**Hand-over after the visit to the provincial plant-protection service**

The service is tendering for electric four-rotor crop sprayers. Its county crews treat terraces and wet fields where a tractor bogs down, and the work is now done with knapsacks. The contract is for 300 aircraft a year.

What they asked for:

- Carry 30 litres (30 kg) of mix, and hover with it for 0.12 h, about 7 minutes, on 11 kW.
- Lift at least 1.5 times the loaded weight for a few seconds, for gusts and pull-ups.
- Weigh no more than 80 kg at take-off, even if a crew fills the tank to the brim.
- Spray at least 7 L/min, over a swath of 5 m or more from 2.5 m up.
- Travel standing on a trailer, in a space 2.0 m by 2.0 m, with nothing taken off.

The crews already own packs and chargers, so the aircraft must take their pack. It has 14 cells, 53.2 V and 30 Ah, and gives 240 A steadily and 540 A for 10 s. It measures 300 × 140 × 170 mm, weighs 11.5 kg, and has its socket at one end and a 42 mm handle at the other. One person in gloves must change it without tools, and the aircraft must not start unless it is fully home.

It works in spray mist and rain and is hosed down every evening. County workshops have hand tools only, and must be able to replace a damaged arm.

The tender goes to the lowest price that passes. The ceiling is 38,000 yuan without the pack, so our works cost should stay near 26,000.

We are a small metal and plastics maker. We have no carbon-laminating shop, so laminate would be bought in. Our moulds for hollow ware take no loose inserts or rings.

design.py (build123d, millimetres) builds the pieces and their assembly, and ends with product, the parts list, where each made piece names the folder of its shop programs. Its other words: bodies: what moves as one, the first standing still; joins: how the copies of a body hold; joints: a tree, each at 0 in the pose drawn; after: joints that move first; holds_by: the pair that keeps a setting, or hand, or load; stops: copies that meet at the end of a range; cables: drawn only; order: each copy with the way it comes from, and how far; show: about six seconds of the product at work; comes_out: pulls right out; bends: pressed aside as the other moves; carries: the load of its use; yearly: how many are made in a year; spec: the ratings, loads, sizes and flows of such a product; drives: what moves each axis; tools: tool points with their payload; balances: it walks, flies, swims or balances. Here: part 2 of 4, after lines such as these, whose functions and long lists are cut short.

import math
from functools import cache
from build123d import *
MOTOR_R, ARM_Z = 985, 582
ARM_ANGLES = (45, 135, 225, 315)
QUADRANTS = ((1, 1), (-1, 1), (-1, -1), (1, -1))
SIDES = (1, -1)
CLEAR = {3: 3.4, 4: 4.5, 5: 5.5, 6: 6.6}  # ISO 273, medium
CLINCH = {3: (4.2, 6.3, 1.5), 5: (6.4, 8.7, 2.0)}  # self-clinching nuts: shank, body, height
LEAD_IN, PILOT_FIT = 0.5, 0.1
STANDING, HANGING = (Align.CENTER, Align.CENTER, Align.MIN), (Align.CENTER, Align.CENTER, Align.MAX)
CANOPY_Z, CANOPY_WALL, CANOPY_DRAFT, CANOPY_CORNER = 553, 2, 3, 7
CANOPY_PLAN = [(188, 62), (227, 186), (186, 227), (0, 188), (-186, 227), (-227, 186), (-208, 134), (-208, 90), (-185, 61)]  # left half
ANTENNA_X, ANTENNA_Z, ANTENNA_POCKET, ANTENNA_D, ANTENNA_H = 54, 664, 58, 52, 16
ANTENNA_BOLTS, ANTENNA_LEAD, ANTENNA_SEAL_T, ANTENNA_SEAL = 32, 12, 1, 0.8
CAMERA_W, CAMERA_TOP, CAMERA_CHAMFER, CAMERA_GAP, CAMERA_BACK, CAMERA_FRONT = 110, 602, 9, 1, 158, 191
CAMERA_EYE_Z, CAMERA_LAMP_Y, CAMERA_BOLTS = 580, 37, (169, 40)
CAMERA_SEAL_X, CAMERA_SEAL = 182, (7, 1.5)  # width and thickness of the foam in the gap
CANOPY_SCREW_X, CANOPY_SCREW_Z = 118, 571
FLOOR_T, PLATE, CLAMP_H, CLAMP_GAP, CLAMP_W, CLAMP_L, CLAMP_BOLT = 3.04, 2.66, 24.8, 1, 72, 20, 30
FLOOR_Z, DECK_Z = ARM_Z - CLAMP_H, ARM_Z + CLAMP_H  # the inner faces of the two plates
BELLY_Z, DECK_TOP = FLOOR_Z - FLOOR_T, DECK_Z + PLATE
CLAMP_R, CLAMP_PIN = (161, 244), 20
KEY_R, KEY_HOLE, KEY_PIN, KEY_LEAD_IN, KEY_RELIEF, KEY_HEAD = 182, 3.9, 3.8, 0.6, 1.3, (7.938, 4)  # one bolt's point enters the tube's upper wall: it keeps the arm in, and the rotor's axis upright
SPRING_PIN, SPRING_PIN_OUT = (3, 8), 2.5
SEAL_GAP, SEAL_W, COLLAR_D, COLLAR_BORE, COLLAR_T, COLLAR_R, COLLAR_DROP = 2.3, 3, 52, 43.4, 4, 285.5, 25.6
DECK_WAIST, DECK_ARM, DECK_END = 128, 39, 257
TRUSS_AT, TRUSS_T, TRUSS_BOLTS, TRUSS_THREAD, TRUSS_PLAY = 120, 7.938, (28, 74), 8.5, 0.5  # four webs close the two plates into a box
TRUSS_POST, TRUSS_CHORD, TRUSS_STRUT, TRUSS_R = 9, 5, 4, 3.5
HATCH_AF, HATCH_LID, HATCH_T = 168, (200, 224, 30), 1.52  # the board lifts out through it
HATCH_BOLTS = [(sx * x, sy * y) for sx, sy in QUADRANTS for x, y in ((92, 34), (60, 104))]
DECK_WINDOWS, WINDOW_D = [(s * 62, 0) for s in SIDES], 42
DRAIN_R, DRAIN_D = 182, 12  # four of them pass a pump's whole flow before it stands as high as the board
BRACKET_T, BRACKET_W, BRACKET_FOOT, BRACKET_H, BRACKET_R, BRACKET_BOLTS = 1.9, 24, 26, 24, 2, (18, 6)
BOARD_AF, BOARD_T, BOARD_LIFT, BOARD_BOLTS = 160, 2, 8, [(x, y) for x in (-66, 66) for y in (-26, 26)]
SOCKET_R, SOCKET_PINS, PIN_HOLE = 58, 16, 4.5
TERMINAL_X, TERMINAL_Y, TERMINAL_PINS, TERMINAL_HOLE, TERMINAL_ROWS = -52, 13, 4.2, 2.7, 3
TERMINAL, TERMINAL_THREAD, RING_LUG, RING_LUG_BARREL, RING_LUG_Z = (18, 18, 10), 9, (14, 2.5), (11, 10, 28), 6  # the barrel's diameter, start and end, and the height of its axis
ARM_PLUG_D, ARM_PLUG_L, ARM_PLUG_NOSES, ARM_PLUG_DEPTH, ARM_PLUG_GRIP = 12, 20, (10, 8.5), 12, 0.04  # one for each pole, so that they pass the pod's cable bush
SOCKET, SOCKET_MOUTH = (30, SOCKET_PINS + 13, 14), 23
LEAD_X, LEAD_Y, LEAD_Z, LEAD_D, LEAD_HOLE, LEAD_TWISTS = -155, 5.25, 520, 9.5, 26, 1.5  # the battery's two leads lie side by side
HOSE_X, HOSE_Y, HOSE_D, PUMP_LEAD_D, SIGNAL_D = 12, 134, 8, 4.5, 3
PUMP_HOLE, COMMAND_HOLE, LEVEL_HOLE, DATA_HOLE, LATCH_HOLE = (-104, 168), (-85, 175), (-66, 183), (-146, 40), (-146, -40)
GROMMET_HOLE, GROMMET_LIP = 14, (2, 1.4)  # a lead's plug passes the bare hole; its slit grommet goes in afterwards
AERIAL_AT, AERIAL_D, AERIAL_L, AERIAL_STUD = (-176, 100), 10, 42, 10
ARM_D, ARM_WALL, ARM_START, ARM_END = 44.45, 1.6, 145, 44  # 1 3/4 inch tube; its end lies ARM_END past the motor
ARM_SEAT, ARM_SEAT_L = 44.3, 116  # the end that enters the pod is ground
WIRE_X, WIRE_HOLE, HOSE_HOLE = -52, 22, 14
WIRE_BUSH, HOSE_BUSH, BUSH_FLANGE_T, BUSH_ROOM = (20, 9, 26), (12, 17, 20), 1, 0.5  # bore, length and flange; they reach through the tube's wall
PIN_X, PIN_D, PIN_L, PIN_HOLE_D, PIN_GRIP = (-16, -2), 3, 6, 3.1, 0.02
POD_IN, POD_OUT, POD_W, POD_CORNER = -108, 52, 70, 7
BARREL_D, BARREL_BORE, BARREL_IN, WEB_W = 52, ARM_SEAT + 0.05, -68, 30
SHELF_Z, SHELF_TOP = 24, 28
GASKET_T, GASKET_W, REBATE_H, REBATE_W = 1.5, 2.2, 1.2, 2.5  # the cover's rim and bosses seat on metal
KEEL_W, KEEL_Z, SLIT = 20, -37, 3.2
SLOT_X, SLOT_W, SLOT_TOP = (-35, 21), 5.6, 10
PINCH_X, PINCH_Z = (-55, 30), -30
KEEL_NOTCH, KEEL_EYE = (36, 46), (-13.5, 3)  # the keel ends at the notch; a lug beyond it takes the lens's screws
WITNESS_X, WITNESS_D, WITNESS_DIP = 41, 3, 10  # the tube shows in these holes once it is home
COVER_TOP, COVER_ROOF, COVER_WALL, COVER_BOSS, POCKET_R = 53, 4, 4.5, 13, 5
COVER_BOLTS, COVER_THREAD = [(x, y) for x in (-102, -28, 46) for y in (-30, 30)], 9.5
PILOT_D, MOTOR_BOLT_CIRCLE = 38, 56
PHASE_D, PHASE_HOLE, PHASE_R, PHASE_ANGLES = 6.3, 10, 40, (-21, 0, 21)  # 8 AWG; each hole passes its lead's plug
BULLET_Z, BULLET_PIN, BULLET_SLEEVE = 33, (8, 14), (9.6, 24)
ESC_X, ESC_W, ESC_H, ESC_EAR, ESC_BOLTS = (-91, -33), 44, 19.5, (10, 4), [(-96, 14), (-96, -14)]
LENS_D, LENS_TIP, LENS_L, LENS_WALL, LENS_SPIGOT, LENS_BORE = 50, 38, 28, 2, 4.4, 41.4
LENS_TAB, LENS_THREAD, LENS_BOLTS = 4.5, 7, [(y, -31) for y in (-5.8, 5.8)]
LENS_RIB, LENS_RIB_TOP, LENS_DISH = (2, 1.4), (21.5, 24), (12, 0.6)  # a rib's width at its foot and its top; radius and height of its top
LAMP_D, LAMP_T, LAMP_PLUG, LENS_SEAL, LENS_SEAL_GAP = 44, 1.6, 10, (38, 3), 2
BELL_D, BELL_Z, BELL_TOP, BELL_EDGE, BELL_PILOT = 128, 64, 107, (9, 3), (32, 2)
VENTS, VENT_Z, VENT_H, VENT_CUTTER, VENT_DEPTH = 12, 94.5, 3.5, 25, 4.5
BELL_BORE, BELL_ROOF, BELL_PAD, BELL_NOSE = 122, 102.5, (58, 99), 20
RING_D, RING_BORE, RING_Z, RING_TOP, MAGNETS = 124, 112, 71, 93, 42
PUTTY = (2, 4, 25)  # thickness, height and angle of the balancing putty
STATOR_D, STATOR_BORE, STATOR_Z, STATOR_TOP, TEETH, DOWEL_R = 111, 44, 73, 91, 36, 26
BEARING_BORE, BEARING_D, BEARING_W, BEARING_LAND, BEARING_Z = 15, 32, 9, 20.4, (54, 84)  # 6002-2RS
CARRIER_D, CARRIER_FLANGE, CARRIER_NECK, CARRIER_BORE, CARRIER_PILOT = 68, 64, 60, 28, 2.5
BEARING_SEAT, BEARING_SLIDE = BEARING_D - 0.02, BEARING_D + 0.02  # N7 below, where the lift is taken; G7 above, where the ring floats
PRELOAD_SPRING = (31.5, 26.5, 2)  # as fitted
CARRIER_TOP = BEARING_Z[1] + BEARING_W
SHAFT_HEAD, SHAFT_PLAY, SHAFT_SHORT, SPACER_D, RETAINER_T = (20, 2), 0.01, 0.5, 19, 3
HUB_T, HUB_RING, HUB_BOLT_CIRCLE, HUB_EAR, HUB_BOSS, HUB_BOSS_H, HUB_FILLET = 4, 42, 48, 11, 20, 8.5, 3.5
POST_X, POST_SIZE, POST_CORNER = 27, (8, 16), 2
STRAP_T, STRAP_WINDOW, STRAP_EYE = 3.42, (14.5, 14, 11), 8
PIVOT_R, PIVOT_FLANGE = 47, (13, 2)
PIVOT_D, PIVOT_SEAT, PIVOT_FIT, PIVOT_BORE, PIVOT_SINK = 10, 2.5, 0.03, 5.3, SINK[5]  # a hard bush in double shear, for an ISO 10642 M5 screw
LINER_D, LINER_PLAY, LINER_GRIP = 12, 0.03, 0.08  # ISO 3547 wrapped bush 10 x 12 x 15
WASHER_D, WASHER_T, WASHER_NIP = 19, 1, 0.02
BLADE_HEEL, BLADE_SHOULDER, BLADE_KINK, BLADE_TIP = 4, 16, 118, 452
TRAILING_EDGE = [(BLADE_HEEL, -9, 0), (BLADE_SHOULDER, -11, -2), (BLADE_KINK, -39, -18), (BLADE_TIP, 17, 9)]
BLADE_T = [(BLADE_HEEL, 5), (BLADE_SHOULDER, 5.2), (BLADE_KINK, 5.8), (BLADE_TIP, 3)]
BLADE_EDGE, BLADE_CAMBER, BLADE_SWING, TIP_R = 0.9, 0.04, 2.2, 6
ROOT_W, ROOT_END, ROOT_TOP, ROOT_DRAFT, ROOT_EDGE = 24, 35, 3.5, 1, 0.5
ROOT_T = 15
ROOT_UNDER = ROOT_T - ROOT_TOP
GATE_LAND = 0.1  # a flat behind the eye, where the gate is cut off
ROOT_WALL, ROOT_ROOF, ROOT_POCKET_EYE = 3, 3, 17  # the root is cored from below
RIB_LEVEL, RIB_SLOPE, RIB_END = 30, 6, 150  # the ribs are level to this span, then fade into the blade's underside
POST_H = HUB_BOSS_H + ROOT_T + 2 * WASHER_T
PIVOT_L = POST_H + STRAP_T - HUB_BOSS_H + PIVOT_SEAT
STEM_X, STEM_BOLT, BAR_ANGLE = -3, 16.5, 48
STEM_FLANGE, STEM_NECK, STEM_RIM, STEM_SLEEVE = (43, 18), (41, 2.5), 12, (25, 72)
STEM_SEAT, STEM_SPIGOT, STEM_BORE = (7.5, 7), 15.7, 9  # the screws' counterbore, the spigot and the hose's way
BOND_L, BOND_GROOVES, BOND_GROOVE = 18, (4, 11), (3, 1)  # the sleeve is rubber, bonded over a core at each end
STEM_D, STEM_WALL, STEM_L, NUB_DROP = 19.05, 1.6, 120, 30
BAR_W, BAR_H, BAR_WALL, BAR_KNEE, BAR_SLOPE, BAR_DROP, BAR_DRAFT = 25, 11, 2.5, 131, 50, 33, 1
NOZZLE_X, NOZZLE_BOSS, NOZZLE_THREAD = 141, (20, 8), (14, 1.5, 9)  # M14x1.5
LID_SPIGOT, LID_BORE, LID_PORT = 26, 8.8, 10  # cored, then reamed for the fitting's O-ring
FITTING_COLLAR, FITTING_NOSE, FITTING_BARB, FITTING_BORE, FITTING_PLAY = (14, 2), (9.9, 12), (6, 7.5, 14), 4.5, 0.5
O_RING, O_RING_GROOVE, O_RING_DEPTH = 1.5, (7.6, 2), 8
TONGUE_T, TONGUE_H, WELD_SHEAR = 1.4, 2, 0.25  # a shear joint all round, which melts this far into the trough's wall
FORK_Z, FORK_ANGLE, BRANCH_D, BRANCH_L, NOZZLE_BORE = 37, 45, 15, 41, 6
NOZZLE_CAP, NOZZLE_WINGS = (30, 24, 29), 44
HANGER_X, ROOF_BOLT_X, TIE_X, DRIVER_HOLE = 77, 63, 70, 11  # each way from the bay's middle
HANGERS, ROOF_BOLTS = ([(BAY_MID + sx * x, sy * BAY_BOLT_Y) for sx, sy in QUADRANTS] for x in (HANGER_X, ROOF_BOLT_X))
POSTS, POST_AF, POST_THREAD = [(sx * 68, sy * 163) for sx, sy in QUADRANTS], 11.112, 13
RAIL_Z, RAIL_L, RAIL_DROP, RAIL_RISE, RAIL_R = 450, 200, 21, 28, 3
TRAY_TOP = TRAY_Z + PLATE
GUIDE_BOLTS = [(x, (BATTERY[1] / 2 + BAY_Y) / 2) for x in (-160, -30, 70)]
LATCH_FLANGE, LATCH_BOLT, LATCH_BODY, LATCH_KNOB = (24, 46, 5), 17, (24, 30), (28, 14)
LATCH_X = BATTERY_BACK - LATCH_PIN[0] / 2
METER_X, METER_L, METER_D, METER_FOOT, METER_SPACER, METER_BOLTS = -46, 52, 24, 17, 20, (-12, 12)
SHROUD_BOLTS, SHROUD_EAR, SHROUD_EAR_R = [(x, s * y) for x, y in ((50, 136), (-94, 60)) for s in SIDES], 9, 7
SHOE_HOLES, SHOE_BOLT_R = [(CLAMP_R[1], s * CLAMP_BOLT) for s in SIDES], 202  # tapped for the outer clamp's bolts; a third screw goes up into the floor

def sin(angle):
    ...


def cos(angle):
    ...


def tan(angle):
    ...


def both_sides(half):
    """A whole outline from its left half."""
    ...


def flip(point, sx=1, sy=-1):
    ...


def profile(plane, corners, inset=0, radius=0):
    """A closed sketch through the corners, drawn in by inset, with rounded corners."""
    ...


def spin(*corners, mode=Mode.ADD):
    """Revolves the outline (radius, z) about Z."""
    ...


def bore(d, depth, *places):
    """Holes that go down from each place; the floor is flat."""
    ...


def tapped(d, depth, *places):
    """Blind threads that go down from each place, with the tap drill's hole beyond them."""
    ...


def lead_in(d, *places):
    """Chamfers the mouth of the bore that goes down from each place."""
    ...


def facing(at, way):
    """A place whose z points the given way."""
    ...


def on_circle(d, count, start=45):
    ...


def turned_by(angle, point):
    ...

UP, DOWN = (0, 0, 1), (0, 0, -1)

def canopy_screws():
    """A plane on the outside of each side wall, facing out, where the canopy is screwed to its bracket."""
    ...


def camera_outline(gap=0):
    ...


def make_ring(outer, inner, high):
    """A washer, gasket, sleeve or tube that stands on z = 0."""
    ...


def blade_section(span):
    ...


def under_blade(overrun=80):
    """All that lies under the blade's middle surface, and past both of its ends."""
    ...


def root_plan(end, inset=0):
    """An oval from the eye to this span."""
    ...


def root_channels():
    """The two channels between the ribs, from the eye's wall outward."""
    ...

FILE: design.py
def root_pockets():
    """Under the oval, the channels go on up to its roof."""
    channels, room = root_channels(), root_plan(ROOT_END, ROOT_WALL)
    with BuildPart() as pockets:
        extrude(Pos(0, 0, -ROOT_UNDER) * room, ROOT_T - ROOT_ROOF, taper=ROOT_DRAFT)
        add(channels, mode=Mode.INTERSECT)
    return pockets.part


@cache
def make_blade_ccw():
    """Moulded in one shot. Its oval root fills the hub's fork, and three ribs lead its load out into the aerofoil."""
    oval, keel, under, pockets = root_plan(ROOT_END), root_plan(RIB_END), under_blade(), root_pockets()
    channels = root_channels() & under
    with BuildPart() as ribs:
        extrude(keel, ROOT_UNDER, taper=ROOT_DRAFT)
        mirror(about=Plane.XY, mode=Mode.REPLACE)
        split(bisect_by=Plane.YZ.offset(ROOT_END - ROOT_W / 2), keep=Keep.TOP)
        add(under, mode=Mode.INTERSECT)
    with BuildPart() as root:
        extrude(oval, ROOT_UNDER, taper=ROOT_DRAFT)
        mirror(about=Plane.XY, mode=Mode.REPLACE)
        extrude(oval, ROOT_TOP, taper=ROOT_DRAFT)
        fillet(root.edges().group_by(Axis.Z)[-1], ROOT_EDGE)
        add(ribs.part)
        split(bisect_by=Plane((RIB_LEVEL, 0, -ROOT_UNDER), z_dir=(-sin(RIB_SLOPE), 0, cos(RIB_SLOPE))), keep=Keep.TOP)
        add(channels, mode=Mode.SUBTRACT)
        split(bisect_by=Plane.YZ.offset(GATE_LAND - ROOT_W / 2), keep=Keep.TOP)
    with BuildPart() as blade:
        loft([blade_section(span) for span, _ in BLADE_T], ruled=True)
        with BuildSketch():
            with Locations((BLADE_TIP - TIP_R, TRAILING_EDGE[-1][1] + TIP_R - 1)):
                Rectangle(2 * TIP_R, 2 * TIP_R, align=(Align.MIN, Align.MAX))
                Circle(TIP_R, mode=Mode.SUBTRACT)
        extrude(amount=2 * ROOT_T, mode=Mode.SUBTRACT)
        add(root.part)
        add(pockets, mode=Mode.SUBTRACT)
        bore(LINER_D, ROOT_T, (0, 0, ROOT_TOP))
    return blade.part


def make_blade_cw():
    with BuildPart() as blade:
        add(make_blade_ccw())
        mirror(about=Plane.XZ, mode=Mode.REPLACE)
    return blade.part


def make_hub():
    with BuildPart() as hub:
        with BuildSketch():
            Circle(HUB_RING / 2)
            SlotCenterToCenter(2 * PIVOT_R, HUB_BOSS)
            with Locations(*on_circle(HUB_BOLT_CIRCLE, 4)):
                Circle(HUB_EAR / 2)
            offset(amount=HUB_FILLET)
            offset(amount=-HUB_FILLET)
        extrude(amount=HUB_T)
        with GridLocations(2 * PIVOT_R, 0, 2, 1):
            Cylinder(HUB_BOSS / 2, HUB_BOSS_H, align=STANDING)
        with BuildSketch():
            with GridLocations(2 * POST_X, 0, 2, 1):
                RectangleRounded(*POST_SIZE, POST_CORNER)
        extrude(amount=POST_H)
        bore(BELL_PILOT[0] + PILOT_FIT, HUB_T, (0, 0, HUB_T))
        lead_in(BELL_PILOT[0] + PILOT_FIT, facing((0, 0, 0), DOWN))
        bore(CLEAR[4], HUB_T, *((x, y, HUB_T) for x, y in on_circle(HUB_BOLT_CIRCLE, 4)))
        bore(5, HUB_BOSS_H, *((s * PIVOT_R, 0, HUB_BOSS_H) for s in SIDES))
        bore(PIVOT_D + PIVOT_FIT, PIVOT_SEAT, *((s * PIVOT_R, 0, HUB_BOSS_H) for s in SIDES))
        tapped(3, 8, *((s * POST_X, 0, POST_H) for s in SIDES))
    return hub.part


def make_hub_strap():
    with BuildPart() as strap:
        with BuildSketch():
            SlotCenterToCenter(2 * PIVOT_R, HUB_BOSS)
            Circle(STRAP_EYE / 2, mode=Mode.SUBTRACT)
            with GridLocations(2 * STRAP_WINDOW[0], 0, 2, 1):
                SlotOverall(*STRAP_WINDOW[1:], mode=Mode.SUBTRACT)
            with GridLocations(2 * POST_X, 0, 2, 1):
                Circle(CLEAR[3] / 2, mode=Mode.SUBTRACT)
            with GridLocations(2 * PIVOT_R, 0, 2, 1):
                Circle((PIVOT_D + PIVOT_FIT) / 2, mode=Mode.SUBTRACT)
        extrude(amount=STRAP_T)
    return strap.part


def make_pivot_bush():
    """Hardened and ground. It hangs from its flange through the strap and the blade, and its screw draws it tight into the hub."""
    r, (flange, high), c = PIVOT_D / 2, PIVOT_FLANGE, LEAD_IN
    with BuildPart() as bush:
        spin(
            (PIVOT_SINK / 2, high), (flange / 2, high), (flange / 2, 0), (r, 0), (r, c - PIVOT_L), (r - c, -PIVOT_L),
            (PIVOT_BORE / 2, -PIVOT_L), (PIVOT_BORE / 2, high - (PIVOT_SINK - PIVOT_BORE) / 2),
        )
    return bush.part


def make_friction_washer():
    """Lies on z = 0. The fork nips the root between two of them, which are picked by thickness so that the blade turns with 0.2 to 0.5 N m."""
    return make_ring(WASHER_D, PIVOT_D + 0.2, WASHER_T + WASHER_NIP)


# ================================================================ Motor, in the pod's coordinates


def make_bell():
    r, (pilot, pilot_h), (pad, pad_z), c = BELL_D / 2, BELL_PILOT, BELL_PAD, LEAD_IN
    top, shaft = BELL_TOP + pilot_h, BEARING_BORE / 2
    with BuildPart() as bell:
        spin(
            (shaft, top), (pilot / 2 - c, top), (pilot / 2, top - c), (pilot / 2, BELL_TOP), (r - BELL_EDGE[0], BELL_TOP), (r, BELL_TOP - BELL_EDGE[1]),
            (r, BELL_Z + c), (r - c, BELL_Z), (RING_D / 2 + c, BELL_Z), (RING_D / 2, BELL_Z + c), (RING_D / 2, RING_TOP), (BELL_BORE / 2, RING_TOP),
            (BELL_BORE / 2, BELL_ROOF), (pad / 2, BELL_ROOF), (pad / 2, pad_z), (BELL_NOSE / 2, pad_z), (BELL_NOSE / 2, CARRIER_TOP), (shaft, CARRIER_TOP),
        )
        with Locations((0, 0, VENT_Z)), PolarLocations(r + VENT_CUTTER / 2 - VENT_DEPTH, VENTS, 180 / VENTS):
            Cylinder(VENT_CUTTER / 2, VENT_H, align=STANDING, mode=Mode.SUBTRACT)
        bore(4, BELL_TOP - pad_z, *((x, y, BELL_TOP) for x, y in on_circle(HUB_BOLT_CIRCLE, 4)))
    return bell.part


def make_magnet_ring():
    with BuildPart() as ring:
        with BuildSketch(Plane.XY.offset(RING_Z)):
            Circle(RING_D / 2 - 0.03)
            Circle(RING_BORE / 2 + 3, mode=Mode.SUBTRACT)
            with PolarLocations(RING_BORE / 2 + 1.6, MAGNETS):
                Rectangle(3.2, 6.8)
        extrude(amount=RING_TOP - RING_Z)
    return ring.part

def make_balance_putty():
    """Lies in the skirt under the magnet ring, where spinning holds it. The balancing machine finds its place and its size."""
    (thick, high, angle), r = PUTTY, RING_D / 2
    with BuildPart() as putty:
        revolve(profile(Plane.XZ, [(r - thick, RING_Z), (r, RING_Z), (r, RING_Z - high), (r - thick, RING_Z - high + thick)]), Axis.Z, angle)
    return putty.part


def make_stator():
    stack = STATOR_TOP - STATOR_Z
    with BuildPart() as stator:
        with BuildSketch(Plane.XY.offset(STATOR_Z)):
            Circle(STATOR_D / 2)
            with PolarLocations(STATOR_D / 2, TEETH):
                Rectangle(5, 2.5, mode=Mode.SUBTRACT)
            Circle(STATOR_BORE / 2 + 0.02, mode=Mode.SUBTRACT)
            with PolarLocations(33, 6, 30):
                Circle(5, mode=Mode.SUBTRACT)
        extrude(amount=stack)
        spin((40, STATOR_Z - 2), (42, STATOR_Z - 4), (50, STATOR_Z - 4), (52, STATOR_Z - 2), (52, STATOR_TOP + 2), (50, STATOR_TOP + 4), (42, STATOR_TOP + 4), (40, STATOR_TOP + 2))  # windings
        bore(PIN_HOLE_D, stack, (DOWEL_R, 0, STATOR_TOP))
    return stator.part


def make_stator_carrier():
    c, foot, seat, shoulder = LEAD_IN, COVER_TOP - CARRIER_PILOT, BEARING_SEAT / 2, CARRIER_BORE / 2
    low, high, slide = BEARING_Z[0] + BEARING_W, BEARING_Z[1] - PRELOAD_SPRING[2], BEARING_SLIDE / 2
    with BuildPart() as carrier:
        spin(
            (seat + c, foot), (PILOT_D / 2 - c, foot), (PILOT_D / 2, foot + c), (PILOT_D / 2, COVER_TOP), (CARRIER_D / 2, COVER_TOP), (CARRIER_D / 2, CARRIER_FLANGE),
            (CARRIER_NECK / 2, CARRIER_FLANGE + 4), (CARRIER_NECK / 2, STATOR_Z), (STATOR_BORE / 2, STATOR_Z), (STATOR_BORE / 2, CARRIER_TOP - c), (STATOR_BORE / 2 - c, CARRIER_TOP),
            (slide + c, CARRIER_TOP), (slide, CARRIER_TOP - c), (slide, high), (shoulder, high), (shoulder, low), (seat, low), (seat, foot + c),
        )
        tapped(5, 9.5, *(facing((x, y, COVER_TOP), DOWN) for x, y in on_circle(MOTOR_BOLT_CIRCLE, 4)))
        bore(PIN_D - PIN_GRIP, 5, (DOWEL_R, 0, STATOR_Z))
    return carrier.part


SHAFT_END, SHAFT_TOP = BEARING_Z[0] + SHAFT_SHORT, BELL_TOP + BELL_PILOT[1]


def make_shaft():
    r, (head, high), c = (BEARING_BORE - SHAFT_PLAY) / 2, SHAFT_HEAD, LEAD_IN
    with BuildPart() as shaft:
        spin((0, SHAFT_END), (r - c, SHAFT_END), (r, SHAFT_END + c), (r, SHAFT_TOP), (head / 2, SHAFT_TOP), (head / 2, SHAFT_TOP + high - c), (head / 2 - c, SHAFT_TOP + high), (0, SHAFT_TOP + high))
        tapped(6, 14.5, facing((0, 0, SHAFT_END), DOWN))
    return shaft.part


def make_bearing_spacer():
    return make_ring(SPACER_D, BEARING_BORE + 0.1, BEARING_Z[1] - BEARING_Z[0] - BEARING_W)


def make_preload_spring():
    """Lifts the upper bearing's outer ring with 80 N, 10 N more or less over the stack's tolerance. Drawn without its waves"""
    return make_ring(*PRELOAD_SPRING)


def make_retainer():
    return make_ring(SPACER_D, CLEAR[6], RETAINER_T)


# ================================================================ Pod


PHASES = [turned_by(angle, (PHASE_R, 0)) for angle in PHASE_ANGLES]
BULLETS = [facing((ESC_X[1], y, BULLET_Z), (1, 0, 0)) for _, y in PHASES]
WITNESSES = [Rot(s * (90 + WITNESS_DIP), 0, 0) * Pos(WITNESS_X, 0, BARREL_D / 2) for s in SIDES]


def pod_plan(z=0, inset=0):
    with BuildSketch(Plane.XY.offset(z)) as plan:
        with Locations(((POD_IN + POD_OUT) / 2, 0)):
            RectangleRounded(POD_OUT - POD_IN - 2 * inset, POD_W - 2 * inset, POD_CORNER - inset)
    return plan.sketch


def pod_section():
    """The extrusion that the pod's base is cut from, across the arm."""
    with BuildSketch(Plane.YZ) as section:
        Circle(BARREL_D / 2)
        Rectangle(WEB_W, SHELF_Z, align=(Align.CENTER, Align.MIN))
        Rectangle(KEEL_W, -KEEL_Z, align=(Align.CENTER, Align.MAX))
        with Locations((0, SHELF_Z)):
            Rectangle(POD_W, SHELF_TOP - SHELF_Z, align=(Align.CENTER, Align.MIN))
        Circle(BARREL_BORE / 2, mode=Mode.SUBTRACT)
    return section.sketch


def make_pod_base():
    with BuildPart() as base:
        extrude(pod_section().moved(Pos(BARREL_IN, 0, 0)), POD_OUT - BARREL_IN, dir=(1, 0, 0))
        with Locations((0, 0, SHELF_Z)):
            Box(300, 100, 10, align=STANDING, mode=Mode.SUBTRACT)
        extrude(pod_plan(SHELF_Z), SHELF_TOP - SHELF_Z)
        lead_in(BARREL_BORE, facing((BARREL_IN, 0, 0), (-1, 0, 0)), facing((POD_OUT, 0, 0), (1, 0, 0)))
        # Two cross slots free the pinch rings, which are slit along the keel
        with BuildSketch(Plane.XZ):
            with Locations(*((x, SLOT_TOP - 30) for x in SLOT_X)):
                SlotOverall(60, SLOT_W, rotation=90)
        extrude(amount=BARREL_D, both=True, mode=Mode.SUBTRACT)
        for start, end in ((BARREL_IN, SLOT_X[0]), (SLOT_X[1], POD_OUT)):
            with Locations(((start + end) / 2, 0, KEEL_Z)):
                Box(end - start, SLIT, -KEEL_Z, align=STANDING, mode=Mode.SUBTRACT)
        pinch = [facing((x, KEEL_W / 2, PINCH_Z), (0, 1, 0)) for x in PINCH_X]
        bore(5, KEEL_W, *pinch)
        bore(CLEAR[5], KEEL_W / 2, *pinch)
        bore(PIN_D - PIN_GRIP, 6, *(facing((x, s * BARREL_D / 2, 0), (0, s, 0)) for x in PIN_X for s in SIDES))
        bore(WIRE_HOLE, SHELF_TOP - 10, (WIRE_X, 0, SHELF_TOP))
        bore(HOSE_HOLE, -KEEL_Z, (STEM_X, 0, 0))
        bore(CLEAR[4], SHELF_TOP - SHELF_Z, *((x, y, SHELF_TOP) for x, y in COVER_BOLTS))
        bore(3, SHELF_TOP - SHELF_Z, *((x, y, SHELF_TOP) for x, y in ESC_BOLTS))
        tapped(4, 10.2, *(facing((STEM_X + s * STEM_BOLT, 0, KEEL_Z), DOWN) for s in SIDES))
        tapped(3, LENS_THREAD, *(facing((POD_OUT, y, z), (1, 0, 0)) for y, z in LENS_BOLTS))
        with Locations((sum(KEEL_NOTCH) / 2, 0, KEEL_Z)):
            Box(KEEL_NOTCH[1] - KEEL_NOTCH[0], KEEL_W, -KEEL_Z - BARREL_D / 2, align=STANDING, mode=Mode.SUBTRACT)
        bore(KEEL_EYE[1], KEEL_W, facing((KEEL_EYE[0], KEEL_W / 2, PINCH_Z), (0, 1, 0)))
        bore(WITNESS_D, 6, *WITNESSES)
    return base.part


def cover_pocket(z=0, wider=0):
    with BuildSketch(Plane.XY.offset(z)) as pocket:
        add(pod_plan(0, COVER_WALL))
        with Locations(*COVER_BOLTS):
            Circle(COVER_BOSS / 2, mode=Mode.SUBTRACT)
        offset(amount=-POCKET_R)
        offset(amount=POCKET_R + wider)
    return pocket.sketch


def make_controller_cover():
    with BuildPart() as cover:
        extrude(pod_plan(SHELF_TOP), COVER_TOP - SHELF_TOP)
        chamfer(cover.edges().group_by(Axis.Z)[-1], 1)
        extrude(cover_pocket(SHELF_TOP), COVER_TOP - COVER_ROOF - SHELF_TOP, dir=UP, mode=Mode.SUBTRACT)
        extrude(cover_pocket(SHELF_TOP, REBATE_W), REBATE_H, dir=UP, mode=Mode.SUBTRACT)
        bore(PILOT_D + PILOT_FIT, COVER_ROOF, (0, 0, COVER_TOP))
        lead_in(PILOT_D + PILOT_FIT, (0, 0, COVER_TOP))
        bore(PHASE_HOLE, COVER_ROOF, *((x, y, COVER_TOP) for x, y in PHASES))
        bore(CLEAR[5], COVER_ROOF, *((x, y, COVER_TOP) for x, y in on_circle(MOTOR_BOLT_CIRCLE, 4)))
        tapped(4, COVER_THREAD, *(facing((x, y, SHELF_TOP), DOWN) for x, y in COVER_BOLTS))
    return cover.part


def make_cover_gasket():
    with BuildPart() as gasket:
        extrude(cover_pocket(0, GASKET_W), GASKET_T, dir=UP)
        extrude(cover_pocket(), GASKET_T, dir=UP, mode=Mode.SUBTRACT)
    return gasket.part


def make_flanged_bush(hole, inner, long, flange):
    """Its flange lies under z = 0, on the face that it enters."""
    with BuildPart() as bush:
        r, t = (hole - PILOT_FIT) / 2, BUSH_FLANGE_T
        spin((inner / 2, -t), (flange / 2, -t), (flange / 2, 0), (r, 0), (r, long - t), (inner / 2, long - t))
    return bush.part


def make_speed_controller():
    """Potted in a heat-sink case; supply and signal enter from below, and the phases plug into its outer end."""
    with BuildPart() as esc:
        with BuildSketch(Plane.XY.offset(SHELF_TOP)):
            with Locations((sum(ESC_X) / 2, 0)):
                RectangleRounded(ESC_X[1] - ESC_X[0], ESC_W, 3)
        extrude(amount=ESC_H)
        with Locations((ESC_X[0] - ESC_EAR[0] / 2 + 1, 0, SHELF_TOP)):
            Box(ESC_EAR[0] + 2, ESC_W - 6, ESC_EAR[1], align=STANDING)
        bore(CLEAR[3], ESC_EAR[1], *((x, y, SHELF_TOP + ESC_EAR[1]) for x, y in ESC_BOLTS))
        bore(WIRE_BUSH[2] + BUSH_ROOM, BUSH_FLANGE_T + 0.2, facing((WIRE_X, 0, SHELF_TOP), DOWN))
        bore(WIRE_BUSH[0], 3, facing((WIRE_X, 0, SHELF_TOP), DOWN))
        bore(*BULLET_PIN, *BULLETS)
    return esc.part


def make_phase_plug():
    """Its pin enters the controller along -z."""
    (pin, deep), (sleeve, long) = BULLET_PIN, BULLET_SLEEVE
    with BuildPart() as plug:
        spin((0, 1 - deep), (pin / 2 - 1, 1 - deep), (pin / 2, 2 - deep), (pin / 2, 0), (sleeve / 2, 0), (sleeve / 2, long), (0, long))
    return plug.part


def make_pad(long, wide, high):
    with BuildPart() as pad:
        Box(long, wide, high, align=STANDING)
    return pad.part


def make_lens():
    """Along z from the barrel's end; its tab points to -y."""
    r, tip, wall, spigot = LENS_D / 2, LENS_TIP / 2, LENS_WALL, BARREL_BORE / 2 - 0.1
    with BuildPart() as lens:
        spin((0, LENS_L + 2), (tip - 8, LENS_L + 2), (tip - 6, LENS_L), (tip - 2, LENS_L), (tip, LENS_L - 2), (r - 0.3, 8), (r, 0), (spigot, 0), (spigot - 0.15, -LENS_SPIGOT), (0, -LENS_SPIGOT))
        with BuildSketch():
            with Locations((0, (KEEL_Z + 1 - r + 4) / 2)):
                RectangleRounded(KEEL_W, -KEEL_Z - 1 - r + 4, 3)
        extrude(amount=LENS_TAB, taper=2)
        # Three ribs on the cone, and a gusset to the tab
        for angle, reach, z in ((0, r - 0.5, LENS_TAB), (90, r - 0.5, LENS_TAB), (180, r - 0.5, LENS_TAB), (270, -KEEL_Z - 2, LENS_TAB - 0.5)):
            for wide, (long, high) in zip(LENS_RIB, ((reach, z), LENS_RIB_TOP)):
                with BuildSketch(Plane.XY.offset(high)):
                    Rectangle(long, wide, angle, align=(Align.MIN, Align.CENTER))
            loft()
        dish, deep = LENS_DISH
        spin((0, LENS_L + 2), (dish / 2, LENS_L + 2), (dish / 2 - deep, LENS_L + 2 - deep), (0, LENS_L + 2 - deep), mode=Mode.SUBTRACT)
        inner = LENS_BORE / 2
        spin((0, LENS_L + 2 - wall), (tip - 9, LENS_L + 2 - wall), (tip - 7, LENS_L - wall), (tip - 3.5, LENS_L - wall), (tip - 2.2, LENS_L - 3), (inner - 0.3, 8), (inner, -LENS_SPIGOT), (0, -LENS_SPIGOT), mode=Mode.SUBTRACT)
        bore(CLEAR[3], LENS_TAB, *((x, y, LENS_TAB) for x, y in LENS_BOLTS))
    return lens.part


def make_lens_seal():
    return make_ring(LAMP_D, *LENS_SEAL)


def make_lamp_board():
    return make_ring(LAMP_D, 0, LAMP_T)


def make_arm_tube():
    """Along x, in the pod's coordinates."""
    with BuildPart() as tube:
        with BuildSketch(Plane.YZ.offset(ARM_START - MOTOR_R)):
            Circle(ARM_D / 2)
            Circle(ARM_D / 2 - ARM_WALL, mode=Mode.SUBTRACT)
        extrude(amount=MOTOR_R - ARM_START + ARM_END)
        with BuildSketch(Plane.YZ.offset(ARM_END)):
            Circle(ARM_D)
            Circle(ARM_SEAT / 2, mode=Mode.SUBTRACT)
        extrude(amount=-ARM_SEAT_L, mode=Mode.SUBTRACT)
        bore(KEY_HOLE, ARM_D / 2, (KEY_R - MOTOR_R, 0, ARM_D / 2))
        bore(WIRE_HOLE + BUSH_ROOM, ARM_D / 2, (WIRE_X, 0, ARM_D / 2))
        bore(HOSE_HOLE + BUSH_ROOM, ARM_D / 2, (STEM_X, 0, 0))
        bore(PIN_HOLE_D, ARM_D, *(facing((x, ARM_D / 2, 0), (0, 1, 0)) for x in PIN_X))
    return tube.part


# ================================================================ Spray bar

NUB_Z = -STEM_SLEEVE[1] - NUB_DROP
NUBS = [facing(turned_by(a, (STEM_SPIGOT / 2, 0, NUB_Z)), turned_by(a, (1, 0, 0))) for s in SIDES for a in (s * BAR_ANGLE, 180 + s * BAR_ANGLE)]
RECESS_D, RECESS_H = HOSE_BUSH[2] + BUSH_ROOM, BUSH_FLANGE_T + 0.2
BAR_Z = -STEM_SLEEVE[1] - STEM_L
SOCKET_END, SPIGOT_TOP = -STEM_FLANGE[1] - BOND_L, BOND_L - STEM_SLEEVE[1]  # the rubber is free between them
SPIGOT_END = BAR_Z + LID_SPIGOT + FITTING_COLLAR[1] + FITTING_PLAY


def bond_grooves(end, way):
    """Grooves that key the rubber to a core, which runs that way along z from its end."""
    (wide, deep), r = BOND_GROOVE, STEM_SPIGOT / 2
    for start in BOND_GROOVES:
        near, far = end + way * start, end + way * (start + wide)
        spin((r - deep, near), (r, near), (r, far), (r - deep, far), mode=Mode.SUBTRACT)


def make_stem_socket():
    """Hangs from z = 0: a flange, and the upper core of the rubber sleeve."""
    (flange, flange_h), (neck, neck_h), (seat, seat_z), core, way, c = STEM_FLANGE, STEM_NECK, STEM_SEAT, STEM_SPIGOT / 2, STEM_BORE / 2, LEAD_IN
    with BuildPart() as socket:
        spin(
            (way, -RECESS_H - 2), (way + 2, -RECESS_H), (RECESS_D / 2, -RECESS_H), (RECESS_D / 2, 0), (neck / 2, 0), (neck / 2, -neck_h), (flange / 2, -neck_h), (flange / 2, -STEM_RIM),
            (STEM_SLEEVE[0] / 2 + 1, -flange_h), (core, -flange_h), (core, SOCKET_END + c), (core - c, SOCKET_END), (way, SOCKET_END),
        )
        bond_grooves(SOCKET_END, 1)
        bore(CLEAR[4], flange_h, *((s * STEM_BOLT, 0, 0) for s in SIDES))
        bore(seat, flange_h, *((s * STEM_BOLT, 0, -seat_z) for s in SIDES))
    return socket.part


def make_stem_spigot():
    """In the socket's coordinates. Its two pairs of cross threads serve the two hands of arm, and its bore closes the hose on the fitting's barb."""
    r, way, c = STEM_SPIGOT / 2, STEM_BORE / 2, LEAD_IN
    with BuildPart() as spigot:
        spin((way, SPIGOT_TOP), (r - c, SPIGOT_TOP), (r, SPIGOT_TOP - c), (r, SPIGOT_END + c), (r - c, SPIGOT_END), (way + c, SPIGOT_END), (way, SPIGOT_END + c))
        bond_grooves(SPIGOT_TOP, -1)
        bore(3, r - 1, *NUBS)
    return spigot.part


def make_stem_sleeve():
    """70 Shore A. The bar gives way to a knock, and swings at 5 Hz by itself, so that it doesn't draw the arm's twisting mode down among the rotor's speeds."""
    (d, end), top, way, cores = STEM_SLEEVE, -STEM_FLANGE[1], STEM_BORE / 2, [make_stem_socket(), make_stem_spigot()]
    with BuildPart() as sleeve:
        spin((way, top), (d / 2, top), (d / 2, 2 - end), (d / 2 - 2, -end), (way, -end))
        add(cores, mode=Mode.SUBTRACT)
    return sleeve.part


def make_stem():
    with BuildPart() as stem:
        add(make_ring(STEM_D, STEM_D - 2 * STEM_WALL, STEM_L))
        bore(CLEAR[3], STEM_D, facing((STEM_D / 2, 0, STEM_L - NUB_DROP), (1, 0, 0)))
    return stem.part


def bar_back(inset=0, drop=BAR_DROP):
    """The bar's back from end to end, as far down as drop: level, then sloping."""
    knee = BAR_KNEE - inset * tan(BAR_SLOPE / 2)
    half = [(knee, -inset), (knee + (drop - inset) / tan(BAR_SLOPE), -drop)]
    return [*((-x, z) for x, z in reversed(half)), *half]


def bar_flanks(inset):
    """The bar's width, which narrows downward by its draft."""
    y, low = BAR_W / 2 - inset, BAR_DROP + 20
    return profile(Plane.YZ, [(y + 5 * tan(BAR_DRAFT), 5), (y - low * tan(BAR_DRAFT), -low), (low * tan(BAR_DRAFT) - y, -low), (-y - 5 * tan(BAR_DRAFT), 5)])


def bar_end():
    return bar_back(BAR_WALL, BAR_DROP - 4)[-1][0]


@cache
def bar_form(inset):
    """The trough up to well above its rim: outside at inset 0, the duct at the wall's thickness."""
    end, heel, floor = bar_end() - inset, NOZZLE_X - NOZZLE_BOSS[0] / 2 - 2 + inset, inset - BAR_DROP
    half = [(BAR_KNEE - 12 + inset / 2, inset - BAR_H), (heel, floor), (end, floor), (end + 0.7, 5)]
    with BuildPart() as form:
        extrude(profile(Plane.XZ, [*half, *((-x, z) for x, z in reversed(half))]), BAR_W, both=True)
        extrude(bar_flanks(inset), 2 * BAR_KNEE, both=True, mode=Mode.INTERSECT)
    return form.part


def under_back(inset):
    """All that lies under the bar's back, sunk by inset."""
    return Solid.extrude(profile(Plane.XZ.offset(-100), bar_back(inset, 120)).face(), (0, -200, 0))


def make_spray_bar():
    """A trough; with its lid welded on, it is the duct to both nozzle bodies."""
    with BuildPart() as bar:
        add(bar_form(0))
        add(under_back(BAR_WALL), mode=Mode.INTERSECT)
        with Locations(*((s * NOZZLE_X, 0, -BAR_DROP) for s in SIDES)):
            Cone(NOZZLE_BOSS[0] / 2 - 0.2, NOZZLE_BOSS[0] / 2, NOZZLE_BOSS[1], align=HANGING)
        add(bar_form(BAR_WALL), mode=Mode.SUBTRACT)
        bore(NOZZLE_THREAD[0], NOZZLE_BOSS[1] + BAR_WALL, *((s * NOZZLE_X, 0, BAR_WALL - BAR_DROP) for s in SIDES))
    return bar.part


def lid_blank():
    """As moulded, with a cored hole through the spigot."""
    inside = BAR_WALL + TONGUE_T - WELD_SHEAR
    with BuildPart() as tongue:
        add(bar_form(BAR_WALL - WELD_SHEAR))
        add(under_back(BAR_WALL / 2), mode=Mode.INTERSECT)
        add(under_back(BAR_WALL + TONGUE_H), mode=Mode.SUBTRACT)
        Box(2 * (bar_end() - inside), BAR_W - 2 * inside, 4 * BAR_DROP, mode=Mode.SUBTRACT)
    with BuildPart() as lid:
        add(bar_form(0))
        add(under_back(0), mode=Mode.INTERSECT)
        add(under_back(BAR_WALL), mode=Mode.SUBTRACT)
        add(tongue.part)
        Cone(STEM_SPIGOT / 2, STEM_SPIGOT / 2 - 0.25, LID_SPIGOT, align=STANDING)
        spin((0, LID_SPIGOT), (LID_BORE / 2 + 0.25, LID_SPIGOT), (LID_BORE / 2, -BAR_WALL), (0, -BAR_WALL), mode=Mode.SUBTRACT)
    return lid.part


def make_bar_lid():
    with BuildPart() as lid:
        add(lid_blank())
        bore(LID_PORT, LID_SPIGOT + BAR_WALL, (0, 0, LID_SPIGOT))
        lead_in(LID_PORT, (0, 0, LID_SPIGOT))
    return lid.part


def make_bar_fitting():
    """z = 0 is the lid's mouth. Its barb goes into the hose in the open; its nose plugs into the lid as the bar goes on, and its collar is then shut in."""
    (collar, thick), (nose, long), (hose, barb, high), (groove, wide), way = FITTING_COLLAR, FITTING_NOSE, FITTING_BARB, O_RING_GROOVE, FITTING_BORE / 2
    barbs = [corner for k in (1, 2) for corner in ((hose / 2, thick + high * k / 3), (barb / 2, thick + high * k / 3))]
    with BuildPart() as fitting:
        spin(
            (way, -long), (nose / 2 - LEAD_IN, -long), (nose / 2, LEAD_IN - long), (nose / 2, 0), (collar / 2, 0), (collar / 2, thick), (hose / 2, thick),
            *barbs, (hose / 2 - 0.2, thick + high), (way, thick + high),
        )
        with Locations((0, 0, -O_RING_DEPTH)):
            Cylinder(nose / 2, wide, mode=Mode.SUBTRACT)
            Cylinder(groove / 2, wide)
            Cylinder(way, wide, mode=Mode.SUBTRACT)
    return fitting.part


def make_o_ring():
    """As stretched on to the fitting."""
    with BuildPart() as ring:
        Torus((O_RING_GROOVE[0] + O_RING) / 2, O_RING / 2)
    return ring.part


BRANCHES = [Pos(0, 0, -FORK_Z) * Rot(0, 180 + s * FORK_ANGLE, 0) for s in SIDES]  # z points along the spray


def make_nozzle_body():
    """Hangs from z = 0: shank, hexagon, anti-drip valve, then two branches with bayonet lugs."""
    with BuildPart() as body:
        Cylinder(NOZZLE_THREAD[0] / 2, NOZZLE_THREAD[2], align=STANDING)
        with BuildSketch():
            RegularPolygon(11, 6, major_radius=False)
        extrude(amount=-5)
        Cylinder(9.5, FORK_Z - 6, align=HANGING)
        with Locations(Pos(0, 0, -17) * Rot(0, 90, 0)):
            Cylinder(8, 36)
            with Locations((0, 0, -20)):
                Cylinder(11.5, 11, align=STANDING)
        with Locations((0, 0, 2 - FORK_Z)):
            Box(15, 17, 13)
        with Locations(*BRANCHES):
            Cylinder(BRANCH_D / 2, BRANCH_L, align=STANDING)
            with Locations((0, 0, BRANCH_L - 8)):
                Box(4, BRANCH_D + 3.5, 3)
        bore(NOZZLE_BORE + 1, NOZZLE_THREAD[2] + FORK_Z + 2, (0, 0, NOZZLE_THREAD[2]))
        bore(NOZZLE_BORE, BRANCH_L, *(branch * Pos(0, 0, BRANCH_L) for branch in BRANCHES))
    return body.part


def make_nozzle_cap():
    """Along z from the fork. The lugs enter beside the wings and are turned a quarter."""
    d, start, long = NOZZLE_CAP
    with BuildPart() as cap:
        spin((0, start), (d / 2, start), (d / 2, start + 18), (d / 2 - 2.5, start + 20), (d / 2 - 3, start + long), (0, start + long))
        extrude(profile(Plane.XZ, [(-NOZZLE_WINGS / 2, start + 23), (-d / 2 + 1, start + 2), (d / 2 - 1, start + 2), (NOZZLE_WINGS / 2, start + 23)]), 1.5, both=True)
        bore(BRANCH_D + 0.3, BRANCH_L + 3 - start, (0, 0, BRANCH_L + 3))
        bore(BRANCH_D + 4, 3.4, (0, 0, BRANCH_L - 6.1))
        with Locations((0, 0, start)):
            Box(BRANCH_D + 4, 4.6, BRANCH_L - 9 - start, align=STANDING, mode=Mode.SUBTRACT)
        bore(10.2, long, (0, 0, start + long))
    return cap.part


def make_nozzle_tip():
    with BuildPart() as tip:
        end = sum(NOZZLE_CAP[1:]) + 2
        spin((2.5, BRANCH_L), (BRANCH_D / 2, BRANCH_L), (BRANCH_D / 2, BRANCH_L + 3), (5, BRANCH_L + 3), (5, end - 1), (4, end), (0.5, end), (0.5, end - 2), (2.5, end - 4))
    return tip.part


# ================================================================ Centre frame


def make_root_clamp():
    """Half of a root clamp, along x; it stands on z = 0, and the tube's axis lies at CLAMP_H."""
    high = CLAMP_H - CLAMP_GAP / 2
    with BuildPart() as clamp:
        Box(CLAMP_L, CLAMP_W, high, align=STANDING)
        with Locations(Pos(0, 0, CLAMP_H) * Rot(0, 90, 0)):
            Cylinder(ARM_D / 2, CLAMP_L, mode=Mode.SUBTRACT)
        lead_in(ARM_D, *(facing((s * CLAMP_L / 2, 0, CLAMP_H), (s, 0, 0)) for s in SIDES))
        bore(CLEAR[5], high, *((0, s * CLAMP_BOLT, high) for s in SIDES))
        bore(SPRING_PIN[0], SPRING_PIN[1] - 2, *(facing((0, s * CLAMP_PIN, 0), DOWN) for s in SIDES))
    return clamp.part


KEY_SHANK, KEY_L = PLATE + CLINCH[5][2] + 0.2, DECK_TOP - ARM_Z - ARM_D / 2 + ARM_WALL
TRUSS_H, TRUSS_END = DECK_Z - FLOOR_Z, (ARM_START - BUSH_FLANGE_T - TRUSS_PLAY) / cos(45) - TRUSS_AT
TRUSS_X = [s * x for s in SIDES for x in TRUSS_BOLTS]


def make_key_bolt():
    """Hangs from its head on the upper plate. Its plain point ends flush with the tube's bore."""
    (across, high), r, c = KEY_HEAD, KEY_PIN / 2, KEY_LEAD_IN
    with BuildPart() as bolt:
        with BuildSketch():
            RegularPolygon(across / 2, 6, major_radius=False)
        extrude(amount=high)
        spin((0, 0), (r, 0), (r, -KEY_RELIEF), (2.5, -KEY_RELIEF), (2.5, 2.5 - r - KEY_SHANK), (r, -KEY_SHANK), (r, c - KEY_L), (r - c, -KEY_L), (0, -KEY_L))
    return bolt.part


def truss_windows():
    """In a web's side: one window for leads and hoses, and a panel with a strut each side of it."""
    (inner, outer), low, high = TRUSS_BOLTS, TRUSS_CHORD, TRUSS_H - TRUSS_CHORD
    near, far = inner + TRUSS_POST / 2, outer - TRUSS_POST / 2
    with BuildSketch(Plane.XZ) as windows:
        with Locations((0, TRUSS_H / 2)):
            Rectangle(2 * inner - TRUSS_POST, high - low)
        for s in SIDES:
            with Locations((s * (near + far) / 2, TRUSS_H / 2)):
                Rectangle(far - near, high - low)
                Rectangle(math.hypot(far - near, high - low), TRUSS_STRUT, s * math.degrees(math.atan2(high - low, far - near)), mode=Mode.SUBTRACT)
        fillet(windows.vertices(), TRUSS_R)
    return windows.sketch


def make_frame_web():
    """Along x, with its outer face to +y. An arm's bush stops on the mitred ends of two webs."""
    half, windows = TRUSS_T / 2, truss_windows()
    with BuildPart() as web:
        extrude(profile(Plane.XY, [(TRUSS_END + half, -half), (TRUSS_END - half, half), (half - TRUSS_END, half), (-half - TRUSS_END, -half)]), TRUSS_H, dir=UP)
        extrude(windows, half, both=True, mode=Mode.SUBTRACT)
        tapped(4, TRUSS_THREAD, *(facing((x, 0, z), way) for x in TRUSS_X for z, way in ((0, DOWN), (TRUSS_H, UP))))
    return web.part


def make_arm_collar():
    """Closes the canopy's notch round the tube and down to the floor."""
    with BuildPart() as collar:
        with BuildSketch() as plan:
            with Locations((0, -COLLAR_DROP)):
                Rectangle(COLLAR_D, COLLAR_DROP + COLLAR_D / 2, align=(Align.CENTER, Align.MIN))
            fillet(plan.vertices().group_by(Axis.Y)[-1], COLLAR_D / 2 - 1)
            Circle(COLLAR_BORE / 2, mode=Mode.SUBTRACT)
        extrude(amount=COLLAR_T)
    return collar.part

def bracket_places():
    """On the floor plate under each canopy screw: the wall's inside is at x = 0, and x points outward."""
    places = []
    for wall in canopy_screws():
        out = Vector(wall.z_dir.X, wall.z_dir.Y).normalized()
        at = wall.origin - wall.z_dir * CANOPY_WALL
        places.append(Plane(at + out * (at.Z - FLOOR_Z) * tan(CANOPY_DRAFT) - Vector(0, 0, at.Z - FLOOR_Z), x_dir=out, z_dir=UP).location)
    return places


BRACKETS = bracket_places()
BRACKET_HOLES = [(-BRACKET_BOLTS[0], s * BRACKET_BOLTS[1]) for s in SIDES]
FOOT_BOLTS = [tuple((place * Pos(x, y)).position)[:2] for place in BRACKETS for x, y in BRACKET_HOLES]
BRACKET_NUT = (CANOPY_SCREW_Z - CANOPY_WALL * sin(CANOPY_DRAFT) - FLOOR_Z) / cos(CANOPY_DRAFT)  # up the upright
INNER_BOLTS = [turned_by(a, (CLAMP_R[0], s * CLAMP_BOLT)) for a in ARM_ANGLES for s in SIDES]
OUTER_BOLTS = [turned_by(a, (CLAMP_R[1], s * CLAMP_BOLT)) for a in ARM_ANGLES for s in SIDES]
KEY_BOLTS, SHOE_BOLTS, DRAINS = ([turned_by(a, (r, 0)) for a in ARM_ANGLES] for r in (KEY_R, SHOE_BOLT_R, DRAIN_R))
TRUSS_ANGLES = [a - 45 for a in ARM_ANGLES]
TRUSS_SCREWS = [turned_by(a, (x, TRUSS_AT)) for a in TRUSS_ANGLES for x in TRUSS_X]
CLAMP_PINS = [turned_by(a, (r, s * CLAMP_PIN)) for a in ARM_ANGLES for r in CLAMP_R for s in SIDES]
METER_HOLES = [(METER_X + x, s * HOSE_Y) for s in SIDES for x in METER_BOLTS]
AERIALS, PUMP_GROMMETS = ([flip(p, 1, s) for s in SIDES] for p in (AERIAL_AT, PUMP_HOLE))
FLOOR_GROMMETS = [(sx * HOSE_X, sy * HOSE_Y) for sx, sy in QUADRANTS]
SIGNAL_GROMMETS = [*(flip(p, 1, s) for p in (COMMAND_HOLE, (METER_X, HOSE_Y)) for s in SIDES), LEVEL_HOLE, DATA_HOLE, LATCH_HOLE]


def make_canopy_bracket():
    lean, t = CANOPY_DRAFT, BRACKET_T
    top = (-BRACKET_H * sin(lean), BRACKET_H * cos(lean))
    with BuildPart() as bracket:
        with BuildSketch(Plane.XZ) as side:
            Polygon((-BRACKET_FOOT, 0), (0, 0), top, (top[0] - t * cos(lean), top[1] - t * sin(lean)), (-t / tan(45 - lean / 2), t), (-BRACKET_FOOT, t), align=None)
            fillet(side.vertices().sort_by_distance((0, 0, 0))[1], BRACKET_R)
            fillet(side.vertices().sort_by(Axis.X)[-1], BRACKET_R + t)
        extrude(amount=BRACKET_W / 2, both=True)
        bore(CLEAR[3], t, *((x, y, t) for x, y in BRACKET_HOLES))
        bore(CLINCH[3][0], t, facing((-BRACKET_NUT * sin(lean), 0, BRACKET_NUT * cos(lean)), (cos(lean), 0, sin(lean))))
    return bracket.part


def floor_outline(inset):
    with BuildSketch() as outline:
        add(profile(Plane.XY, both_sides(CANOPY_PLAN), CANOPY_CORNER))
        offset(amount=CANOPY_CORNER - inset)
    return outline.sketch


def make_lower_plate():
    holes = [
        (CLEAR[5], OUTER_BOLTS + POSTS + ROOF_BOLTS),
        (CLEAR[4], TRUSS_SCREWS),
        (DRAIN_D, DRAINS),
        (SPRING_PIN[0], CLAMP_PINS),
        (CLINCH[5][0], INNER_BOLTS + SHOE_BOLTS),
        (CLEAR[3], [*BOARD_BOLTS, *METER_HOLES, *(flip(CAMERA_BOLTS, 1, s) for s in SIDES)]),
        (CLINCH[3][0], FOOT_BOLTS + SHROUD_BOLTS),
        (CLEAR[6], AERIALS),
        (GROMMET_HOLE, FLOOR_GROMMETS + PUMP_GROMMETS + SIGNAL_GROMMETS),
        (LEAD_HOLE, [(LEAD_X, 0)]),
    ]
    with BuildPart() as plate:
        extrude(floor_outline(CANOPY_WALL + SEAL_GAP), FLOOR_T, dir=UP)
        for d, places in holes:
            bore(d, FLOOR_T, *((x, y, FLOOR_T) for x, y in places))
    return plate.part


def make_skirt_seal():
    with BuildPart() as seal:
        extrude(floor_outline(CANOPY_WALL + SEAL_GAP - SEAL_W), FLOOR_T, dir=UP)
        extrude(floor_outline(CANOPY_WALL + SEAL_GAP), FLOOR_T, dir=UP, mode=Mode.SUBTRACT)
    return seal.part


def make_upper_plate():
    arm = [(DECK_WAIST / cos(45) / 2 + 32, -DECK_WAIST / cos(45) / 2 + 32), (CLAMP_R[1] - 20, -DECK_ARM), (DECK_END, -DECK_ARM)]
    corners = [turned_by(a, p) for a in ARM_ANGLES for p in both_sides(arm)]
    holes = [
        (CLEAR[5], INNER_BOLTS + OUTER_BOLTS),
        (CLEAR[4], TRUSS_SCREWS),
        (CLINCH[5][0], KEY_BOLTS),
        (CLINCH[3][0], HATCH_BOLTS),
        (SPRING_PIN[0], CLAMP_PINS),
        (DRIVER_HOLE, ROOF_BOLTS),
    ]
    with BuildPart() as plate:
        extrude(profile(Plane.XY, corners, radius=5), PLATE, dir=UP)
        extrude(profile(Plane.XY, on_circle(HATCH_AF / cos(22.5), 8, 22.5), radius=20), PLATE, dir=UP, mode=Mode.SUBTRACT)
        for d, places in holes:
            bore(d, PLATE, *((x, y, PLATE) for x, y in places))
    return plate.part


def make_hatch_lid():
    """Carries the avionics. Under it lie the board, the arms' plugs and the battery's lugs."""
    with BuildPart() as lid:
        with BuildSketch():
            RectangleRounded(*HATCH_LID)
        extrude(amount=HATCH_T)
        bore(CLEAR[3], HATCH_T, *((x, y, HATCH_T) for x, y in HATCH_BOLTS))
        bore(WINDOW_D, HATCH_T, *((x, y, HATCH_T) for x, y in DECK_WINDOWS))
    return lid.part


def make_distribution_board():
    with BuildPart() as board:
        with BuildSketch():
            RegularPolygon(BOARD_AF / 2, 8, major_radius=False, rotation=22.5)
        extrude(amount=BOARD_T)
        bore(3.2, BOARD_T, *((x, y, BOARD_T) for x, y in BOARD_BOLTS))
        bore(PIN_HOLE, BOARD_T, *(turned_by(a, (SOCKET_R, s * SOCKET_PINS / 2, BOARD_T)) for a in ARM_ANGLES for s in SIDES))
        with Locations(*((TERMINAL_X, s * TERMINAL_Y, 0) for s in SIDES)), GridLocations(TERMINAL_PINS, TERMINAL_PINS, TERMINAL_ROWS, TERMINAL_ROWS):
            Cylinder(TERMINAL_HOLE / 2, BOARD_T, align=STANDING, mode=Mode.SUBTRACT)
    return board.part


POLES = [facing((SOCKET_MOUTH, s * SOCKET_PINS / 2, SOCKET[2] / 2), (1, 0, 0)) for s in SIDES]


def make_arm_socket():
    """Lies on the board with its two mouths to +x; they differ in size, as a key."""
    with BuildPart() as socket:
        with Locations((SOCKET_MOUTH - SOCKET[0] / 2, 0, 0)):
            Box(*SOCKET, align=STANDING)
        for nose, pole in zip(ARM_PLUG_NOSES, POLES):
            bore(nose, ARM_PLUG_DEPTH, pole)
    return socket.part


def make_arm_plug(nose):
    """Its nose enters the socket along -z."""
    r, tip, c = ARM_PLUG_D / 2, (nose + ARM_PLUG_GRIP) / 2, LEAD_IN
    with BuildPart() as plug:
        spin((0, 1 - ARM_PLUG_DEPTH), (tip - c, 1 - ARM_PLUG_DEPTH), (tip, 1 + c - ARM_PLUG_DEPTH), (tip, 0), (r, 0), (r, ARM_PLUG_L - 2), (r - 2, ARM_PLUG_L), (0, ARM_PLUG_L))
    return plug.part


def make_terminal():
    """A block on the board, tapped M6."""
    with BuildPart() as terminal:
        Box(*TERMINAL, align=STANDING)
        bore(6, TERMINAL_THREAD, (0, 0, TERMINAL[2]))
    return terminal.part


def make_lead_lug():
    """Its palm lies on z = 0, and its barrel points to -x. It is crimped on the bench."""
    (wide, thick), (d, start, end) = RING_LUG, RING_LUG_BARREL
    with BuildPart() as lug:
        with BuildSketch():
            with Locations((-start / 2, 0)):
                SlotCenterToCenter(start, wide)
        extrude(amount=thick)
        with Locations(facing((-start, 0, RING_LUG_Z), (-1, 0, 0))):
            Cylinder(d / 2, end - start, align=STANDING)
        bore(CLEAR[6], thick, (0, 0, thick))
    return lug.part


def make_module(size, fan=False):
    """A boxed unit of the avionics, with a row of keyed sockets in each side."""
    long, wide, high = size
    with BuildPart() as module:
        with BuildSketch():
            RectangleRounded(long, wide, 4)
        extrude(amount=high)
        chamfer(module.edges().group_by(Axis.Z)[-1], 1)
        with Locations((0, 0, high / 2)), GridLocations(long, 11, 2, 3):
            Box(6, 8, 5.5, mode=Mode.SUBTRACT)
        with Locations((0, 0, high / 2)), GridLocations(11, wide, 3, 2):
            Box(8, 6, 5.5, mode=Mode.SUBTRACT)
        if fan:
            with Locations((0, 0, high)):
                Box(40, 40, 8, align=STANDING)
            spin((7, high + 8), (18, high + 8), (18, high + 2), (7, high + 2), mode=Mode.SUBTRACT)
    return module.part


def make_camera():
    """In the aircraft's coordinates: a lens between two lamps, under a brow."""
    with BuildPart() as camera:
        extrude(profile(Plane.YZ.offset(CAMERA_BACK), camera_outline()), CAMERA_FRONT - CAMERA_BACK, dir=(1, 0, 0))
        split(bisect_by=Plane.XY.offset(FLOOR_Z), keep=Keep.TOP)
        with BuildSketch(Plane.YZ.offset(CAMERA_FRONT)):
            with Locations((0, CAMERA_EYE_Z)):
                SlotOverall(CAMERA_W - 8, 28)
        extrude(amount=2)
        with Locations((CAMERA_FRONT, 0, CAMERA_TOP - 4)):
            Box(9, 50, 4)
        with Locations(facing((CAMERA_FRONT + 2, 0, CAMERA_EYE_Z), (1, 0, 0))):
            Cylinder(9.5, 9, align=STANDING)
        bore(13, 2, facing((CAMERA_FRONT + 11, 0, CAMERA_EYE_Z), (1, 0, 0)))
        bore(16, 3, *(facing((CAMERA_FRONT + 2, s * CAMERA_LAMP_Y, CAMERA_EYE_Z), (1, 0, 0)) for s in SIDES))
        bore(3, 7, *(facing((*flip(CAMERA_BOLTS, 1, s), FLOOR_Z), DOWN) for s in SIDES))
    return camera.part


def make_camera_seal():
    wide, thick = CAMERA_SEAL
    with BuildPart() as seal:
        extrude(profile(Plane.YZ.offset(CAMERA_SEAL_X), camera_outline(), -thick), wide, dir=(1, 0, 0))
        extrude(profile(Plane.YZ.offset(CAMERA_SEAL_X), camera_outline()), wide, dir=(1, 0, 0), mode=Mode.SUBTRACT)
        split(bisect_by=Plane.XY.offset(FLOOR_Z), keep=Keep.TOP)
    return seal.part


def make_aerial():
    """Hangs from z = 0, clear of the frame's metal; its stud passes through the floor."""
    with BuildPart() as aerial:
        spin((0, AERIAL_STUD), (3, AERIAL_STUD), (3, 0), (AERIAL_D / 2 + 1, 0), (AERIAL_D / 2 + 1, -6), (AERIAL_D / 2, -8), (AERIAL_D / 2 - 1, 2 - AERIAL_L), (AERIAL_D / 2 - 3, -AERIAL_L), (0, -AERIAL_L))
    return aerial.part


def make_headlamp():
    with BuildPart() as lamp:
        spin((0, 0), (8, 0), (8, 3.5), (6.5, 5.5), (3.5, 7), (0, 7.5))
    return lamp.part


def make_antenna():
    with BuildPart() as antenna:
        Cylinder(ANTENNA_D / 2, ANTENNA_H, align=STANDING)
        fillet(antenna.edges().sort_by(Axis.Z)[-1], 2.5)
        bore(3, 6, *(facing((0, s * ANTENNA_BOLTS / 2, 0), DOWN) for s in SIDES))
    return antenna.part


def make_antenna_seal():
    with BuildPart() as seal:
        add(make_ring(ANTENNA_D - 2, ANTENNA_LEAD, ANTENNA_SEAL_T))
        bore(CLEAR[3], ANTENNA_SEAL_T, *((0, s * ANTENNA_BOLTS / 2, ANTENNA_SEAL_T) for s in SIDES))
    return seal.part


# ================================================================ Battery bay

TRAY_BOLTS = [flip(p, 1, s) for s in SIDES for p in GUIDE_BOLTS]
LATCH_BOLTS = [(LATCH_X, s * LATCH_BOLT) for s in SIDES]
BAY_H, POST_L = BELLY_Z - TRAY_TOP, BELLY_Z - RAIL_Z - PLATE
